**Background**

A RAID controller holds data in cache memory before writing it to disk. If the server loses power, that data is lost unless something keeps the memory alive. We need a plug-in cache battery that a technician can swap inside the server.

**Goals**

- Supply 370 mA at a nominal 3.7 V for at least 4 hours when new.
- Report charge and temperature to the controller.
- Go in and out by hand, without tools. Release with one finger at no more than 15 N, yet stay in when the pin end is lifted with 10 N.
- Survive a 1 m drop onto a hard floor and three years on charge.
- Weigh no more than 65 g.
- Cost no more than €12 to make, at 20,000 a year.

**Constraints**

- The holder is fixed. Its side walls are 37.4 mm apart and 8 mm high, with 20 mm of height above its floor. The pack drops straight in.
- A fixed pin points at the far wall, midway between the side walls. It is 1.6 mm wide with a round top, and lies 1.7 to 2.8 mm above the floor. Its tip is 63.2 mm from the far wall. It stands on a post 3 mm high, 67.2 mm from that wall, with finger room above.
- Facing the pack from the pin, an alignment groove 1.1 mm wide lies 6.05 mm left of the pin's axis. It runs 3.4 mm inward from the tip, between ridges 1 mm thick and 0.9 mm high.
- The controller's cable arrives left of the pin. Its plug is the SH type: five ways, 1.0 mm pitch, 1 A a contact. The contacts carry plus, ground, clock, data and a thermistor.
- The controller charges at up to 925 mA, to 4.2 V.
- Air is 10 to 45 °C; storage is below 60 °C.
- No single fault may overcharge, over-discharge or short the energy store. Enclosing walls are UL 94 V-0. The pack must pass IEC 62133-2 and UN 38.3.

## Design

**Fitting four hours into 20 mm**

Four hours at 370 mA is 1,480 mAh. I want reserve for ageing and for the pack's own electronics, so I look for about 1,900 mAh in one lithium-ion cell. The common cylindrical cell, 18 mm across and 65 mm long, is out: it is longer than the 63.2 mm between far wall and pin. The prismatic size 103450 gives 1890 mAh in 33.8 × 49.6 × 10.6 mm and weighs 40.5 g. It is a stock size, which the €12 aim favours over a special cell. It swells to 11.4 mm when charged and aged, so the case must leave room for that.

The electronics can stand at the cell's end or lie under it. With a case 63 mm long, the end leaves about 7.5 mm between cell and wall. An upright board there has roughly 500 mm² a face, and the socket and cell connections want the same space. Under the cell I get a board 33.9 mm wide and 56.4 mm long, plus a tongue for the socket. The price is height, and it fits: cover 1.0, room for parts 2.3, board 1.0, insulator 0.5, gap 0.7, cell 10.6, gap 0.7 and roof 1.2 make 18.0 mm.

The chips hang under the board, so the cell can lie over a flat top. A smart-battery gauge measures charge and switches the cell off outside its limits. A second protection chip has its own transistors, and a resettable strap protector sits on the cell's minus terminal. The board's circuit and chips aren't in the model yet; a fault analysis must show that no single failure removes all protection. Two thermistors stand on top of the board and touch the cell through a soft silicone pad, one for the gauge and one for the controller.

**A case with no room for screws**

A 0.5 mm sheet-steel case has about 8,300 mm² of surface and weighs 8,300 × 0.5 × 0.00785 = 33 g. With the cell that is already 73 g, over the limit. I choose moulded PC-ABS in a thin-wall grade that is V-0 from 0.8 mm. Walls are 1.2 mm; the cover, and the roof under the label's recess, are 1.0 mm.

The pack is 37.0 mm wide, 0.2 mm clear of each holder wall. Beside the cell that leaves (37.0 − 2.4 − 33.8) / 2 = 0.4 mm a side inside the walls. No screw boss fits there, nor a snap hook with room to flex. The cover is therefore welded ultrasonically on a ridge 0.5 mm wide and 0.3 mm high, all round except at the socket's window. The pack can't be opened for repair, which suits a sealed-for-life battery.

The end wall steps back 3.5 mm left of the pin and behind it. This clears the holder's ridges, keeps the socket within the outline and gives the latch room to move. A rib at the step carries a foot 0.7 mm thick, which runs in the groove with 0.2 mm each side.

**The latch**

The pin needs something that gives way and springs back. A separate steel spring means another piece and another assembly step, so the cost aim sends me to an arm moulded in the shell. It is 8 mm wide and 1.6 mm thick, between two slots. It hangs from near the roof because length keeps the strain down. With only 7 mm free, moving 1.07 mm would strain it 1.5 × 1.6 × 1.07 / 7² = 5 %, too much for PC-ABS.

The slots end 15.3 mm up, and the teeth's top is 1.6 mm up, so the arm is 13.7 mm long to the teeth. A finger above the post presses about 4 mm up, 11.3 mm from the root. With I = 8 × 1.6³ / 12 = 2.73 mm⁴ and a modulus of 2,300 MPa, the teeth move 11.3² × (3 × 13.7 − 11.3) / (6 × 2,300 × 2.73) = 0.10 mm per newton. That is for a plain arm; I estimate that the finger ribs on its face stiffen it by a third, to 0.075 mm per newton. Two ribs behind the arm stop it when the teeth have gone back 1.07 mm, at about 14 N. The root stress is then 14 × 11.3 / 3.41 = 46 MPa, or 2.0 % strain, the most I accept for an arm flexed a few times in its life. That has no margin and leaves out the stress peak at the slots' 0.55 mm corners. The peak must be worked out before release, and the arm thinned if it is too high.

Two teeth stand out 0.9 mm and overlap the pin by 0.7 mm when the pack touches the far wall. If it sits 0.2 mm toward the pin, the overlap is 0.9 mm and the arm still clears it by 0.17 mm. Ramps under the teeth, 42° from vertical, push the arm back on the way in. The sideways force is about 10 N/mm × 0.7 mm = 7 N; with friction of 0.3, that takes about 12 N of downward push.

A small hood above the teeth surrounds the pin with 0.2 mm each side. Two ribs swept out 3 mm give the finger a face to press, and are scooped out around the hood. Over these ribs the pack is 66 mm long, 1.2 mm short of the post.

**Holding the cell without squeezing it**

Four foam cushions, 1.0 mm thick, lie near the cell's long edges, two below and two above. The case squeezes them to 0.7 mm. The middle of each face stays free of foam, and swelling to 11.4 mm uses 0.4 of the 0.7 mm there.

In a fall the cell hits the board. At an assumed 500 g it presses with 0.0405 × 500 × 9.81 = 199 N, about 100 N a side. If only the cover's lip carried the board, the lever would be 5.5 mm. The bending stress would be 100 × 5.5 / (56.4 × 1.0² / 6) = 59 MPa, roughly 0.27 % strain. That is well over the 0.1 % I allow beside ceramic capacitors. So the cover gets two bearer ribs directly below the cushions, with gaps for the hanging parts.

Shell ribs locate the board within about 0.1 mm at its edges and stop the cell at its sides and ends. The window stands at least 0.4 mm off the socket, so plug forces go through the solder tabs and board into the ribs.

**Making and assembling it**

At 20,000 a year both mouldings justify their own tools. The shell needs one slide, for the latch's face and slots; its window is open to the rim, so it needs none. Both parts have 0.5° of draft. The label, insulator, terminal washer, cushions and thermal pad are die cut from sheet. The connecting strips are nickel silver, sheared and bent. Cell, protector and five-way socket are bought.

The socket and other parts are reflowed on the board, which is then tested, and the insulator is stuck on. One strip is welded to the protector away from the cell, where both electrodes reach. The washer goes on the cell's cap, then this lead and the second strip are welded on. Cushions and pad follow. The cell is laid on the board with the strip tails in their slots, pressed to height and soldered from below. This core goes into the upturned shell; the cover is welded on and the label stuck in its recess.

**Check against the brief**

- Run time: met on capacity, 1890 / 370 = 5.1 h when new, against 4 h.
- Charge and temperature reporting: to be tested. The gauge's pins and settings need checking against its data sheet. The contact order is my assumption, and the identity the controller accepts is still unknown. The buyer must give both before the board is laid out.
- Holder: met on paper, at 37.0 mm wide in 37.4, 18.0 mm high in 20 and 66 mm long over the finger ribs in 67.2. The guide rib and finger ribs should be tried in a real holder.
- Release: to be tested. Moving the teeth 0.9 mm, the worst overlap, takes about 12 N by estimate, with no tool.
- 10 N lift at the pin end: by estimate it bends the teeth back about 0.2 mm of their 0.7 mm; to be tested. Nothing hooks the far end, so a hard jolt there is a weak spot. This stays open: the buyer must say what jolts the server sees and whether anything above can hold that end down.
- Drop and three years on charge: to be tested.
- Mass: met, 57 g of the 65 g allowed, with a bare board; its chips, not drawn, should add only a gram or two.
- Charging: to be tested at 45 °C. The contacts are rated 1 A against 925 mA, and the protector holds 2 A at room temperature but less when warm. Its hold current and the cell's charging limit must first be checked at the temperature inside the pack.
- Air and storage temperatures: to be tested. The case is not sealed against dust or damp.
- Single faults, IEC 62133-2 and UN 38.3: to be tested.
- V-0 walls: met; the thinnest enclosing wall is 1.0 mm, in a grade rated from 0.8 mm.
- €12: not costed; the cell, board parts, tools and assembly must be priced before release. The stock cell, moulded-in latch, single slide and die-cut pieces serve it.

design.py (build123d, millimetres) builds the pieces and their assembly, and ends with product, the parts list, where each made piece names the folder of its shop programs. Its other words: bodies: what moves as one, the first standing still; joins: how the copies of a body hold; stops: copies that meet at the end of a range; order: each copy with the way it comes from, and how far; show: about six seconds of the product at work; part_of: the larger machine; limbs: a latch, tab or flap that bends as part of its piece; yearly: how many are made in a year; spec: the ratings, loads, sizes and flows of such a product; tools: tool points with their payload.

FILE: design.py
"""Cache backup battery for a RAID controller: one prismatic cell on its smart-battery board, in a welded case with a latch."""
from math import asin, degrees, radians, tan

from build123d import *


# Case: x across, y from the latch end, z up from the underside
WIDTH, LENGTH, HEIGHT = 37.0, 63.0, 18.0
EDGE_R, DRAFT = 1.2, 0.5
WALL, CORNER_R, ROOT_R = 1.2, 0.5, 0.3
LEAN = tan(radians(DRAFT))
SEAM, SEAM_CHAMFER, COVER_R = 1.0, 0.12, 0.3  # the cover's thickness and edges
STEP = 3.5  # the end wall stands back so far at the socket and behind the latch
SIDE, ROOF = WIDTH / 2, HEIGHT - WALL
RECESS_DEPTH, RECESS_MARGIN, RECESS_FAR_MARGIN, RECESS_R = 0.2, 2.3, 1.6, 1.0
LABEL_T, LABEL_PLAY = 0.15, 0.3

# Latch: the holder is the server maker's own, to no public standard; the pack drops straight in between its walls
ARM_W, ARM_FOOT = 8.0, 0.1
ARM_T = 1.6
SLOT_W, SLOT_TOP, SLOT_R = 1.3, 15.3, 0.55
POCKET = ARM_W / 2 + SLOT_W
GUIDE_FOOT_T, GUIDE_FOOT = 0.7, 0.3  # the foot and the outer face meet the holder
GUIDE_T = 1.1
STEP_X = -POCKET - GUIDE_T
WING_W, WING_OUT, WING_FOOT, WING_TIP, WING_TOP = 1.9, 3.0, 0.15, 2.9, 16.6
WING_KNEE, WING_R, HOOD_EDGE_R = (-0.6, 7.5), 0.4, 0.2
SCOOP_R, SCOOP_DRAFT = 3.0, 3.0
HOOD_R, HOOD_BORE_R, HOOD_Z, HOOD_OUT, HOOD_DRAFT = 1.65, 1.0, 2.1, 2.0, 8.0  # radii at its mouth
TOOTH_W, TOOTH_GAP, TOOTH_OUT, TOOTH_TOP = 1.3, 0.4, 0.9, 1.6
RAMP_RUN, RAMP_ANGLE = 1.2, 42.0  # the teeth's lead-in runs on under the arm
NOTCH_W, NOTCH_TOP = 0.5, 0.6
RIDGE_W, RIDGE_R, RIDGE_Z = 2.9, 0.2, (5.2, 8.1)
LATCH_ROOT = SLOT_TOP - SLOT_W / 2
STOP_GAP, STOP_Z, STOP_PITCH = 1.0, 2.5, 5.0  # the teeth go back 1.1, to clear a holder's pin that they overlap by 0.7
LATCH_ANGLE = degrees(asin(STOP_GAP / (LATCH_ROOT - STOP_Z)))

# Socket: SH series wire-to-board header, 1.0 mm pitch, five ways, side entry
# Pins: 1 plus, 2 thermistor, 3 ground, 4 clock, 5 data; an assumed order
PINS, PITCH = 5, 1.0
SOCKET_X, SOCKET_Y = -12.4, 3.4
SOCKET_W, SOCKET_D, SOCKET_H = 7.0, 4.25, 2.95
MOUTH_W, MOUTH_H, MOUTH_D, MOUTH_Z = 5.5, 2.0, 3.2, 1.5
KEYWAY_W, KEYWAY_H, KEYWAY_Z = 6.2, 0.6, 1.6
PIN_W, PIN_H, PIN_Z, PIN_TIP, PIN_TAIL = 0.2, 0.4, 1.85, 0.8, 0.7
TAB_T, TAB_D, TAB_H, TAB_PITCH = 0.25, 1.5, 1.15, 6.3

# Board, and the window and ledge at its tongue
BOARD_Z, BOARD_T, BOARD_PLAY, BOARD_R = 3.3, 1.0, 0.35, 0.5
BOARD_TOP = BOARD_Z + BOARD_T
BOARD_SIDE, BOARD_FRONT, BOARD_BACK = SIDE - WALL - BOARD_PLAY, STEP + WALL + BOARD_PLAY, LENGTH - WALL - BOARD_PLAY
TONGUE_W, TONGUE_Y = 8.6, 2.4
WINDOW_W, WINDOW_PLAY = 9.4, 0.3
SOCKET_PLAY, SOCKET_HEADROOM = 0.5, 0.4  # the ribs stop the board well before the window meets the socket
LIP_T, LIP_PLAY, LIP_LEAD = 1.1, 0.2, 0.2
DIRECTOR_W, DIRECTOR_H = 0.5, 0.3  # welding ridge
BEARER_SPANS = [(11.0, 16.5), (21.5, 25.0), (28.5, 58.5)]  # the cover's ribs under the board, from y to y; its parts hang in the gaps

# Cell 103450 and what surrounds it
CELL_W, CELL_L, CELL_T, CELL_R, CELL_Y = 33.8, 49.6, 10.6, 4.0, 10.5
CELL_T_MOST = 11.4  # charged and aged
TERMINAL_W, TERMINAL_R, PLUS_X, MINUS_X = 3.0, 0.5, -6.2, 12.0
WASHER_T, WASHER_MARGIN = 0.3, 0.1
INSULATOR_T, INSULATOR_W, INSULATOR_LAP = 0.5, 33.4, 1.0
SENSOR_Y, SENSOR_HOLE, THERMAL_PAD_D, THERMAL_PAD_T = 16.5, 7.0, 5.0, 1.0
CUSHION_W, CUSHION_L, CUSHION_T, CUSHION_PITCH = 5.0, 46.0, 1.0, 21.0  # drawn free; the case squeezes each to 0.7
STRIP_W, STRIP_T, STRIP_R, STRIP_SPAN, STRIP_SPAN_Z, STRIP_TAIL = 3.0, 0.2, 0.3, 3.0, 6.8, 0.8
STRIP_SLOT_L, STRIP_SLOT_W = 3.8, 0.6
LEAD_T, PROTECTOR_L, PROTECTOR_W, PROTECTOR_T = 0.15, 7.0, 3.6, 0.8
RIB_T, RIB_OUT, RIB_PITCH, SADDLE_PITCH, RIB_LEAD = 1.0, 3.5, 20.0, 32.0, 0.4
RIB_PLAY, CELL_PLAY, RIB_LIFT = 0.1, 0.2, 0.3  # round the board, at the cell's ends and shoulders, over the insulator
INSULATOR_TOP = BOARD_TOP + INSULATOR_T
CELL_Z = (INSULATOR_TOP + ROOF) / 2  # each face has room to swell by 0.7
CELL_BOTTOM, CELL_TOP = CELL_Z - CELL_T / 2, CELL_Z + CELL_T / 2
CELL_MID = CELL_Y + CELL_L / 2
TERMINAL_Y = CELL_Y - WASHER_T
FRONT_STOP, BACK_STOP = TERMINAL_Y - CELL_PLAY, CELL_Y + CELL_L + CELL_PLAY
STRIP_PLACES = [(PLUS_X, TERMINAL_Y), (MINUS_X, TERMINAL_Y - LEAD_T)]
STRIP_SLOTS = [(x, y - STRIP_T / 2 - STRIP_SPAN) for x, y in STRIP_PLACES]
STRIP_FOOT, STRIP_TOP = BOARD_Z - STRIP_TAIL, CELL_Z + TERMINAL_W / 2

FROM_FRONT = (Align.CENTER, Align.MIN)
STANDING = (Align.CENTER, Align.MIN, Align.MIN)


def stepped(side, front, step_front, back, step_x):
    """The corners of a plan whose front edge stands back on the socket's side."""
    return [(-side, step_front), (step_x, step_front), (step_x, front), (side, front), (side, back), (-side, back)]


def label_plan(inset):
    margin = RECESS_MARGIN + inset
    with BuildSketch() as plan:
        Polygon(*stepped(SIDE - margin, margin, STEP + margin, LENGTH - RECESS_FAR_MARGIN - inset, STEP_X + EDGE_R + inset), align=None)
        fillet(plan.vertices(), RECESS_R)
    return plan.sketch


def shell_body():
    """The shell's drafted outside, with the label's recess."""
    with BuildPart() as body:
        with BuildSketch(Plane.XY.offset(SEAM)):
            Polygon(*stepped(SIDE, 0, STEP, LENGTH, STEP_X), align=None)
        extrude(amount=HEIGHT - SEAM)
        draft(body.faces().filter_by(Plane.XY, reverse=True), Plane.XY.offset(SEAM), DRAFT)
        fillet([e for e in body.edges() if e.center().Z > SEAM + 1 and abs(e.center().X - STEP_X) > 1], EDGE_R)  # the rim and the step stay sharp
        with BuildSketch(Plane.XY.offset(HEIGHT)):
            add(label_plan(0))
        extrude(amount=-RECESS_DEPTH, mode=Mode.SUBTRACT)
    return body.part


def arch(radius, foot):
    """A round-topped outline about the hood's axis, down to foot."""
    with BuildSketch() as outline:
        with BuildLine():
            Polyline((-radius, HOOD_Z), (-radius, foot), (radius, foot), (radius, HOOD_Z))
            ThreePointArc((radius, HOOD_Z), (0, HOOD_Z + radius), (-radius, HOOD_Z))
        make_face()
    return outline.sketch


def latch_hood(sunk):
    """An arch that tapers toward its mouth and ends at the teeth's top."""
    with BuildPart() as hood:
        with BuildSketch(Plane.XZ.offset(HOOD_OUT)):
            add(arch(HOOD_R, 0))
        extrude(amount=-HOOD_OUT - sunk, taper=-HOOD_DRAFT)
        with BuildSketch(Plane.XZ.offset(HOOD_OUT)):
            add(arch(HOOD_BORE_R, 0))
        extrude(amount=-HOOD_OUT - sunk, mode=Mode.SUBTRACT)
        split(bisect_by=Plane.XY.offset(TOOTH_TOP))
        fillet(hood.edges().filter_by(GeomType.CIRCLE).group_by(Axis.Y)[0], HOOD_EDGE_R)
    return hood.part


def latch_face():
    """What stands on the arm: two swept wings for the finger, a hood over the holder's pin, two teeth that catch under it, grip ridges."""
    sunk = ARM_T / 2
    with BuildPart() as face:
        with BuildSketch(Plane.YZ) as wing:
            with BuildLine():
                slope = Line((HEIGHT * LEAN, WING_TOP), WING_KNEE)
                TangentArc(WING_KNEE, (-WING_OUT, WING_TIP), tangent=slope % 1)
                Polyline((-WING_OUT, WING_TIP), (-WING_OUT, WING_FOOT), (0, ARM_FOOT), (sunk, ARM_FOOT), (sunk, WING_TOP), slope @ 0)
            make_face()
            fillet(wing.vertices().group_by(Axis.X)[0], WING_R)
        extrude(amount=ARM_W / 2, both=True)
        with BuildSketch(Plane.XZ):
            Rectangle(ARM_W - 2 * WING_W, HEIGHT, align=FROM_FRONT)
        extrude(amount=WING_OUT, both=True, mode=Mode.SUBTRACT)
        with BuildSketch(Plane.XZ.offset(WING_OUT)):
            add(arch(SCOOP_R, -1))
        extrude(amount=-WING_OUT - sunk, taper=SCOOP_DRAFT, mode=Mode.SUBTRACT)
        add(latch_hood(sunk))
        with Locations((0, -TOOTH_OUT, ARM_FOOT)), GridLocations(TOOTH_W + TOOTH_GAP, 0, 2, 1):
            Box(TOOTH_W, TOOTH_OUT + sunk, TOOTH_TOP - ARM_FOOT, align=STANDING)
        with Locations(*[(0, z * LEAN, z) for z in RIDGE_Z]):
            Cylinder(RIDGE_R, RIDGE_W, rotation=(0, 90, 0))
    return face.part


def flank(at, way, foot, top):
    """A rib's face in section: a lead-in at its foot, then draft. way is the side on which the rib stands."""
    return [(at + way * RIB_LEAD / 2, foot), (at, foot + RIB_LEAD), (at - way * (top - foot - RIB_LEAD) * LEAN, top)]


def core_room():
    """What the ribs leave free for board and cell."""
    side, lift, top = BOARD_SIDE + RIB_PLAY, INSULATOR_TOP + RIB_LIFT, CELL_Z + CELL_T_MOST / 2 + CELL_PLAY
    with BuildPart() as room:
        with BuildSketch(Plane.XZ) as across:
            Polygon(*flank(side, 1, BOARD_Z, top), *flank(-side, -1, BOARD_Z, top)[::-1], align=None)
            fillet(across.vertices().group_by(Axis.Y)[-1], CELL_R)
        extrude(amount=-LENGTH)
        with BuildSketch(Plane.YZ):
            back = flank(BOARD_BACK + RIB_PLAY, 1, BOARD_Z, lift) + flank(BACK_STOP, 1, lift, ROOF)
            front = flank(BOARD_FRONT - RIB_PLAY, -1, BOARD_Z, lift) + flank(FRONT_STOP, -1, lift, ROOF)
            Polygon(*back, *front[::-1], align=None)
        extrude(amount=SIDE, both=True, mode=Mode.INTERSECT)
    return room.part


def core_ribs():
    """Ribs that locate the board at its four edges and keep it on the lip, and that stop the cell itself at its ends and sides; they clear its shoulders when it is thickest."""
    with BuildPart() as ribs:
        with BuildSketch(Plane.XY.offset(BOARD_Z)):
            rows = (FRONT_STOP - RIB_T / 2, CELL_MID - SADDLE_PITCH / 2, CELL_MID + SADDLE_PITCH / 2)
            with Locations(*[(0, y) for y in rows]), GridLocations(WIDTH - WALL - RIB_OUT, 0, 2, 1):
                Rectangle(RIB_OUT, RIB_T)
            with Locations((0, BACK_STOP)), GridLocations(RIB_PITCH, 0, 2, 1):
                Rectangle(RIB_T, LENGTH - WALL / 2 - BACK_STOP, align=FROM_FRONT)
            with Locations((0, STEP + WALL / 2)):
                Rectangle(RIB_T, WALL / 2 + BOARD_PLAY - RIB_PLAY, align=FROM_FRONT)
        extrude(amount=ROOF - BOARD_Z, taper=-DRAFT)
        add(core_room(), mode=Mode.SUBTRACT)
    return ribs.part


def make_shell():
    with BuildPart() as shell:
        add(shell_body())
        # the room for cell and board, and the pocket that the arm bends into
        with BuildSketch(Plane.XY.offset(SEAM)) as room:
            Polygon(*stepped(SIDE - WALL, WALL, STEP + WALL, LENGTH - WALL, POCKET + WALL), align=None)
            fillet(room.vertices(), CORNER_R)
            with Locations((0, ARM_T)):
                Rectangle(2 * POCKET, STEP - ARM_T, align=FROM_FRONT)
        extrude(amount=ROOF - SEAM, taper=DRAFT, mode=Mode.SUBTRACT)
        fillet(shell.faces().filter_by(Plane.XY).filter_by_position(Axis.Z, ROOF - 0.1, ROOF + 0.1).edges(), ROOT_R)
        add(core_ribs())
        # ribs that stop the arm at the height where the finger presses
        with BuildSketch(Plane.XY.offset(STOP_Z)):
            with Locations((0, ARM_T + STOP_GAP)), GridLocations(STOP_PITCH, 0, 2, 1):
                Rectangle(RIB_T, STEP + WALL / 2 - ARM_T - STOP_GAP, align=FROM_FRONT)
        extrude(amount=ROOF - STOP_Z, taper=-DRAFT)
        # the arm and the guide rib reach below the seam
        with Locations((0, 0, ARM_FOOT)):
            Box(ARM_W, ARM_T, SEAM - ARM_FOOT, align=STANDING)
        with Locations((STEP_X + GUIDE_FOOT_T / 2, 0, GUIDE_FOOT)):
            Box(GUIDE_FOOT_T, STEP - LIP_PLAY, SEAM - GUIDE_FOOT, align=STANDING)
        add(latch_face())
        with BuildSketch(Plane.YZ), Locations((-TOOTH_OUT, ARM_FOOT)):  # the teeth's lead-in
            Polygon((0, 0), (RAMP_RUN, 0), (0, RAMP_RUN / tan(radians(RAMP_ANGLE))), align=None)
        extrude(amount=TOOTH_GAP / 2 + TOOTH_W, both=True, mode=Mode.SUBTRACT)
        # slots beside the arm, notches beside its teeth
        with BuildSketch(Plane.XZ) as slots:
            Polygon((ARM_W / 2, SEAM), (POCKET, SEAM), (POCKET - (SLOT_TOP - SEAM) * LEAN, SLOT_TOP), (ARM_W / 2, SLOT_TOP), align=None)
            fillet(slots.vertices().group_by(Axis.Y)[-1], SLOT_R)
            with Locations(((TOOTH_GAP + NOTCH_W) / 2 + TOOTH_W, 0)):
                Rectangle(NOTCH_W, NOTCH_TOP, align=FROM_FRONT)
            mirror(about=Plane.YZ)
            Rectangle(TOOTH_GAP, NOTCH_TOP, align=FROM_FRONT)
        extrude(amount=(ARM_T + STEP) / 2, both=True, mode=Mode.SUBTRACT)
        # the window for ledge, tongue and socket, open to the rim
        with BuildSketch(Plane.XZ.offset(-STEP)), Locations((SOCKET_X, SEAM)):
            Trapezoid(WINDOW_W, BOARD_TOP + WINDOW_PLAY - SEAM, 90 - DRAFT, align=FROM_FRONT)
            Trapezoid(SOCKET_W + 2 * SOCKET_PLAY, BOARD_TOP + SOCKET_H + SOCKET_HEADROOM - SEAM, 90 - DRAFT, align=FROM_FRONT)
        extrude(amount=-WALL - CORNER_R, mode=Mode.SUBTRACT)
    return shell.part


def make_cover():
    with BuildPart() as cover:
        with BuildSketch() as plan:
            Polygon(*stepped(SIDE, 0, STEP, LENGTH, POCKET), align=None)
            fillet([v for v in plan.vertices() if abs(v.X) > POCKET + 1], EDGE_R)
        extrude(amount=SEAM)
        fillet(cover.edges().group_by(Axis.Z)[0], COVER_R)
        chamfer(cover.edges().group_by(Axis.Z)[-1], SEAM_CHAMFER)
        # the lip locates the shell and carries the board; it steps out into the window as the ledge under the tongue
        inset, ledge = WALL + LIP_PLAY, WINDOW_W / 2 - LIP_PLAY
        with BuildSketch(Plane.XY.offset(SEAM / 2)) as lip:
            Polygon((inset - SIDE, CELL_Y), (SOCKET_X - ledge, STEP), (SOCKET_X + ledge, STEP), (SOCKET_X + ledge, STEP + inset),
                    *stepped(SIDE - inset, inset, STEP + inset, LENGTH - inset, POCKET + inset)[1:], align=None)
            fillet([v for v in lip.vertices() if v.X > 0 or v.Y > CELL_MID], CORNER_R)
            offset(lip.sketch_local, -LIP_T, kind=Kind.INTERSECTION, mode=Mode.SUBTRACT)
        extrude(amount=BOARD_Z - SEAM / 2, taper=DRAFT)
        chamfer(cover.faces().sort_by(Axis.Z)[-1].outer_wire().edges(), LIP_LEAD)
        # bearers in line with the cushions carry the cell, so that it does not bend the board
        with BuildSketch(Plane.XY.offset(SEAM)):
            for start, end in BEARER_SPANS:
                with Locations((0, start)), GridLocations(CUSHION_PITCH, 0, 2, 1):
                    Rectangle(RIB_T, end - start, align=FROM_FRONT)
        extrude(amount=BOARD_Z - SEAM, taper=DRAFT)
        fillet(cover.faces().filter_by(Plane.XY).group_by(Axis.Z)[1].sort_by(SortBy.AREA)[-1].edges(), ROOT_R)
        # one welding ridge all round the rim, but for the window: it melts into the shell's rim, but is drawn as moulded
        rim = stepped(SIDE - WALL / 2, WALL / 2, STEP + WALL / 2, LENGTH - WALL / 2, POCKET + WALL / 2)
        with BuildLine(Plane.XY.offset(SEAM)) as path:
            FilletPolyline((STEP_X - GUIDE_T, rim[0][1]), *rim[1:], (rim[0][0], STEP + WALL), radius=WALL / 2)
        with BuildSketch(Plane(path.line @ 0, x_dir=(0, 1, 0), z_dir=(1, 0, 0))):
            Polygon((-DIRECTOR_W / 2, 0), (DIRECTOR_W / 2, 0), (0, DIRECTOR_H), align=None)
        sweep(path=path.line)
    return cover.part


def make_board():
    left, right = SOCKET_X - TONGUE_W / 2, SOCKET_X + TONGUE_W / 2
    with BuildPart() as board:
        with BuildSketch() as plan:
            Polygon((left, TONGUE_Y), (right, TONGUE_Y), (right, BOARD_FRONT), (BOARD_SIDE, BOARD_FRONT), (BOARD_SIDE, BOARD_BACK),
                    (-BOARD_SIDE, BOARD_BACK), (-BOARD_SIDE, BOARD_FRONT + 2), (left, BOARD_FRONT + 1), align=None)
            fillet(plan.vertices(), BOARD_R)
            with Locations(*STRIP_SLOTS):  # plated
                SlotOverall(STRIP_SLOT_L, STRIP_SLOT_W, mode=Mode.SUBTRACT)
        extrude(amount=BOARD_T)
    return board.part


def make_socket_pin():
    """A blade in the mouth, and its tail down to the board behind the housing."""
    top, back = PIN_Z + PIN_H / 2, SOCKET_D + PIN_W
    with BuildPart() as pin:
        with BuildSketch(Plane.YZ) as blade:
            Polygon((PIN_TIP, top), (PIN_TIP, top - PIN_H), (SOCKET_D, top - PIN_H), (SOCKET_D, 0), (SOCKET_D + PIN_TAIL, 0),
                    (SOCKET_D + PIN_TAIL, PIN_W), (back, PIN_W), (back, top), align=None)
            chamfer(blade.vertices().group_by(Axis.X)[0], 0.1)
        extrude(amount=PIN_W / 2, both=True)
    return pin.part


def make_socket_tab():
    with BuildPart() as tab:
        Box(TAB_T, TAB_D, TAB_H, align=STANDING)
    return tab.part


def make_socket():
    with BuildPart() as socket:
        Box(SOCKET_W, SOCKET_D, SOCKET_H, align=STANDING)
        with BuildSketch(Plane.XZ):
            with Locations((0, MOUTH_Z)):
                Rectangle(MOUTH_W, MOUTH_H)
            with Locations((0, KEYWAY_Z)):
                Rectangle(KEYWAY_W, KEYWAY_H)
        extrude(amount=-MOUTH_D, mode=Mode.SUBTRACT)
        with GridLocations(PITCH, 0, PINS, 1):
            add(make_socket_pin(), mode=Mode.SUBTRACT)
        with GridLocations(TAB_PITCH, 0, 2, 1):
            add(make_socket_tab(), mode=Mode.SUBTRACT)
    return socket.part


def make_cell():
    """The cap faces -y: the rivet in its middle, on a wider gasket, is minus; the nickel weld plate beside it is plus."""
    with BuildPart() as cell:
        with BuildSketch(Plane.XZ):
            RectangleRounded(CELL_W, CELL_T, CELL_R)
        extrude(amount=-CELL_L)
        with BuildSketch(Plane.XZ), Locations((0, 0), (PLUS_X, 0)):
            RectangleRounded(TERMINAL_W, TERMINAL_W, TERMINAL_R)
        extrude(amount=WASHER_T)
    return cell.part


def make_protector():
    """A polymer strap protector between two flat nickel leads, from the rivet to the minus strip."""
    with BuildPart() as protector:
        with Locations((MINUS_X / 2, 0, 0)):
            Box(MINUS_X + STRIP_W, STRIP_W, LEAD_T, align=(Align.CENTER, Align.CENTER, Align.MIN))
            Box(PROTECTOR_L, PROTECTOR_W, PROTECTOR_T, align=(Align.CENTER, Align.CENTER, Align.MIN))
    return protector.part


def make_strip():
    """A leg on the cell with its back at y = 0, a free span that gives when the cell moves, and a tail through the board."""
    leg, tail = -STRIP_T / 2, -STRIP_T / 2 - STRIP_SPAN
    with BuildPart() as strip:
        with BuildSketch(Plane.YZ):
            with BuildLine():
                FilletPolyline((leg, STRIP_TOP), (leg, STRIP_SPAN_Z), (tail, STRIP_SPAN_Z), (tail, STRIP_FOOT), radius=STRIP_R + STRIP_T / 2)
            trace(line_width=STRIP_T)
        extrude(amount=STRIP_W / 2, both=True)
    return strip.part


def make_terminal_washer():
    """Covers the whole cap, which is plus: each terminal has a close hole of its own, the rivet's ending on its gasket."""
    hole = TERMINAL_W + 2 * WASHER_MARGIN
    with BuildPart() as washer:
        with BuildSketch():
            RectangleRounded(CELL_W, CELL_T, CELL_R)
            with Locations((0, 0), (PLUS_X, 0)):
                RectangleRounded(hole, hole, TERMINAL_R, mode=Mode.SUBTRACT)
        extrude(amount=WASHER_T)
    return washer.part


def make_insulator():
    """Covers the board past both ends of the cell; the thermistors and their pad stand in the hole."""
    with BuildPart() as insulator:
        with BuildSketch():
            RectangleRounded(INSULATOR_W, CELL_L + 2 * INSULATOR_LAP, 1)
            with Locations((0, SENSOR_Y - CELL_MID)):
                Circle(SENSOR_HOLE / 2, mode=Mode.SUBTRACT)
        extrude(amount=INSULATOR_T)
    return insulator.part


def make_thermal_pad():
    """Sticks under the cell; the board's two thermistors sink into it."""
    with BuildPart() as pad:
        with BuildSketch():
            Circle(THERMAL_PAD_D / 2)
        extrude(amount=THERMAL_PAD_T)
    return pad.part

def make_cushion():
    """Four of these hold the cell along its edges and leave both its faces free to swell."""
    with BuildPart() as cushion:
        with BuildSketch():
            RectangleRounded(CUSHION_W, CUSHION_L, 1)
        extrude(amount=CUSHION_T)
    return cushion.part


def make_label():
    with BuildPart() as label:
        extrude(label_plan(LABEL_PLAY), amount=LABEL_T)
    return label.part


if __name__ == "__main__":
    strip, pin, tab, cushion = make_strip(), make_socket_pin(), make_socket_tab(), make_cushion()
    on_tongue = Location((SOCKET_X, SOCKET_Y, BOARD_TOP))
    assembly = Compound(children=[
        Location() * make_shell(),  # Shell-1
        Location() * make_cover(),  # Cover-1
        Location((0, 0, HEIGHT - RECESS_DEPTH)) * make_label(),  # Label-1
        Location((0, 0, BOARD_Z)) * make_board(),  # Board-1
        on_tongue * make_socket(),  # Socket-1
        *[on_tongue * place * pin for place in GridLocations(PITCH, 0, PINS, 1)],  # Socket pin
        *[on_tongue * place * tab for place in GridLocations(TAB_PITCH, 0, 2, 1)],  # Socket tab
        Location((0, CELL_MID, BOARD_TOP)) * make_insulator(),  # Insulator-1
        Location((0, CELL_Y, CELL_Z)) * make_cell(),  # Cell-1
        Location((0, CELL_Y, CELL_Z), (90, 0, 0)) * make_terminal_washer(),  # Terminal washer-1
        Location((0, TERMINAL_Y, CELL_Z), (90, 0, 0)) * make_protector(),  # Protector-1
        *[Location(place) * strip for place in STRIP_PLACES],  # Strip
        Location((0, SENSOR_Y, CELL_BOTTOM - THERMAL_PAD_T)) * make_thermal_pad(),  # Thermal pad-1
        *[Location((0, CELL_MID, z)) * place * cushion for z in (CELL_BOTTOM - CUSHION_T, CELL_TOP) for place in GridLocations(CUSHION_PITCH, 0, 2, 1)],  # Cushion
    ])

SOCKET = "wire-to-board connector SH 1.0 mm, 5 pins, side entry, 50 V 1 A"
socket_pins, socket_tabs = [f"Socket pin-{n + 1}" for n in range(PINS)], ["Socket tab-1", "Socket tab-2"]
lower_cushions, upper_cushions = ["Cushion-1", "Cushion-2"], ["Cushion-3", "Cushion-4"]

product = {
    "name": "RAID controller cache battery",
    "yearly": 20000,
    "part_of": "RAID controller",
    "pieces": {
        "Shell": {"folder": "shell", "material": "PC-ABS V0", "finish": "#17181d plastic"},  # a thin-wall grade, V0 from 0.8
        "Cover": {"folder": "cover", "material": "PC-ABS V0", "finish": "#17181d plastic"},
        "Label": {"folder": "label", "material": "PET", "finish": "#2e2d31 plastic"},  # adhesive polyester, without its print
        "Board": {"folder": "board", "material": "FR4", "finish": "green plastic"},  # solder mask
        "Insulator": {"folder": "insulator", "material": "card", "finish": "#5d7a6a plastic"},
        "Terminal washer": {"folder": "terminal_washer", "material": "card", "finish": "#5d7a6a plastic"},
        "Cushion": {"folder": "cushion", "material": "foam", "finish": "dark grey plastic"},  # flame-retardant (V0) foam, adhesive on both faces; the upper two keep their outer liner
        "Thermal pad": {"folder": "thermal_pad", "material": "silicone", "finish": "#8fa6c4 plastic"},  # soft, tacky gap filler, V0, 2 W/mK
        "Strip": {"folder": "strip", "material": "nickel silver", "finish": "nickel"},
        "Cell": {"bought": "prismatic lithium-ion cell 103450, 3.7 V 1890 mAh, sleeved, with nickel weld terminals", "finish": "aluminium", "grams": 40.5},  # can, sleeve and terminals drawn as one
        "Protector": {"bought": "PTC strap resettable fuse, 2 A hold, nickel leads", "finish": "nickel", "grams": 0.2},  # leads trimmed to length and drawn in one plane
        "Socket": {"bought": SOCKET, "material": "PA6-GF30 V0", "finish": "#eadfbd plastic", "grams": 0.1},
        "Socket pin": {"bought": SOCKET, "material": "phosphor bronze", "finish": "tin"},
        "Socket tab": {"bought": SOCKET, "material": "brass C260", "finish": "tin"},
    },
    "bodies": {"pack": ["Shell-1"]},
    "joins": [
        ["Cover-1", "Shell-1", "weld"],  # ultrasonic
        ["Label-1", "Shell-1", "glue"],
        *[[lead, "Board-1", "solder"] for lead in socket_pins + socket_tabs],  # reflow
        ["Terminal washer-1", "Cell-1", "glue"],
        ["Protector-1", "Cell-1", "weld"],  # resistance spot weld, on the rivet
        ["Strip-1", "Cell-1", "weld"],  # resistance spot weld, on the nickel plate
        ["Strip-2", "Protector-1", "weld"],  # resistance spot weld
        ["Strip-1", "Board-1", "solder"],
        ["Strip-2", "Board-1", "solder"],
        ["Insulator-1", "Board-1", "glue"],
        *[[pad, "Cell-1", "glue"] for pad in lower_cushions + upper_cushions + ["Thermal pad-1"]],
        *[[pad, "Insulator-1", "glue"] for pad in lower_cushions],
    ],
    "limbs": [{"name": "latch", "of": "Shell-1", "box": [[-ARM_W / 2 - 0.3, -WING_OUT - 1, -1], [ARM_W / 2 + 0.3, ARM_T + 0.5, LATCH_ROOT]],
               "at": [0, ARM_T / 2, LATCH_ROOT], "axis": [1, 0, 0], "range": [0, LATCH_ANGLE]}],  # the arm bends along its length, not at one line
    "stops": [{"joint": "latch", "at": LATCH_ANGLE, "between": ["latch", "Shell-1"]}],
    "order": [
        {"group": "minus lead", "steps": [  # welded off the cell, where both electrodes reach
            {"put": ["Protector-1"]},
            {"put": ["Strip-2"], "from": [0, -1, 0], "travel": 10}]},
        {"group": "wired cell", "steps": [
            {"put": ["Cell-1"]},
            {"put": ["Terminal washer-1"], "from": [0, -1, 0], "travel": 10},
            {"put": ["@minus lead"], "from": [0, -1, 0], "travel": 10},
            {"put": ["Strip-1"], "from": [0, -1, 0], "travel": 10},
            {"put": [*lower_cushions, "Thermal pad-1"], "from": [0, 0, -1], "travel": 10},
            {"put": upper_cushions, "from": [0, 0, 1], "travel": 10}]},
        {"group": "core", "steps": [
            {"put": ["Board-1"]},
            {"put": ["Socket-1", *socket_pins, *socket_tabs], "from": [0, 0, 1], "travel": 10},
            {"put": ["Insulator-1"], "from": [0, 0, 1], "travel": 10},
            {"put": ["@wired cell"], "from": [0, 0, 1], "travel": 15}]},  # the strips' tails find their slots, and are soldered from below with the cell pressed to its height
        {"put": ["Shell-1"]},
        {"put": ["@core"], "from": [0, 0, -1], "travel": 25},
        {"put": ["Cover-1"], "from": [0, 0, -1], "travel": 10},
        {"put": ["Label-1"], "from": [0, 0, 1], "travel": 10},
    ],
    "show": [{"move": {"latch": angle}, "seconds": 1.5} for angle in (LATCH_ANGLE, 0, LATCH_ANGLE, 0)],
    "spec": {
        "size": [WIDTH, WING_OUT + LENGTH, HEIGHT], "grams": 57, "volts": 3.7, "watts": 1.4, "run_hours": 5,  # at the rated discharge of 370 mA
        "mates": [["Socket-1", "SH 1.0 mm 5-pin socket"]],
        "swap": {"pull": [0, 0, 1], "grip": "Shell-1", "release": "latch", "tools": False},  # unplugged first
        "amps": {"Strip-1": 0.925, "Strip-2": 0.925},  # the highest charging current
    },
}
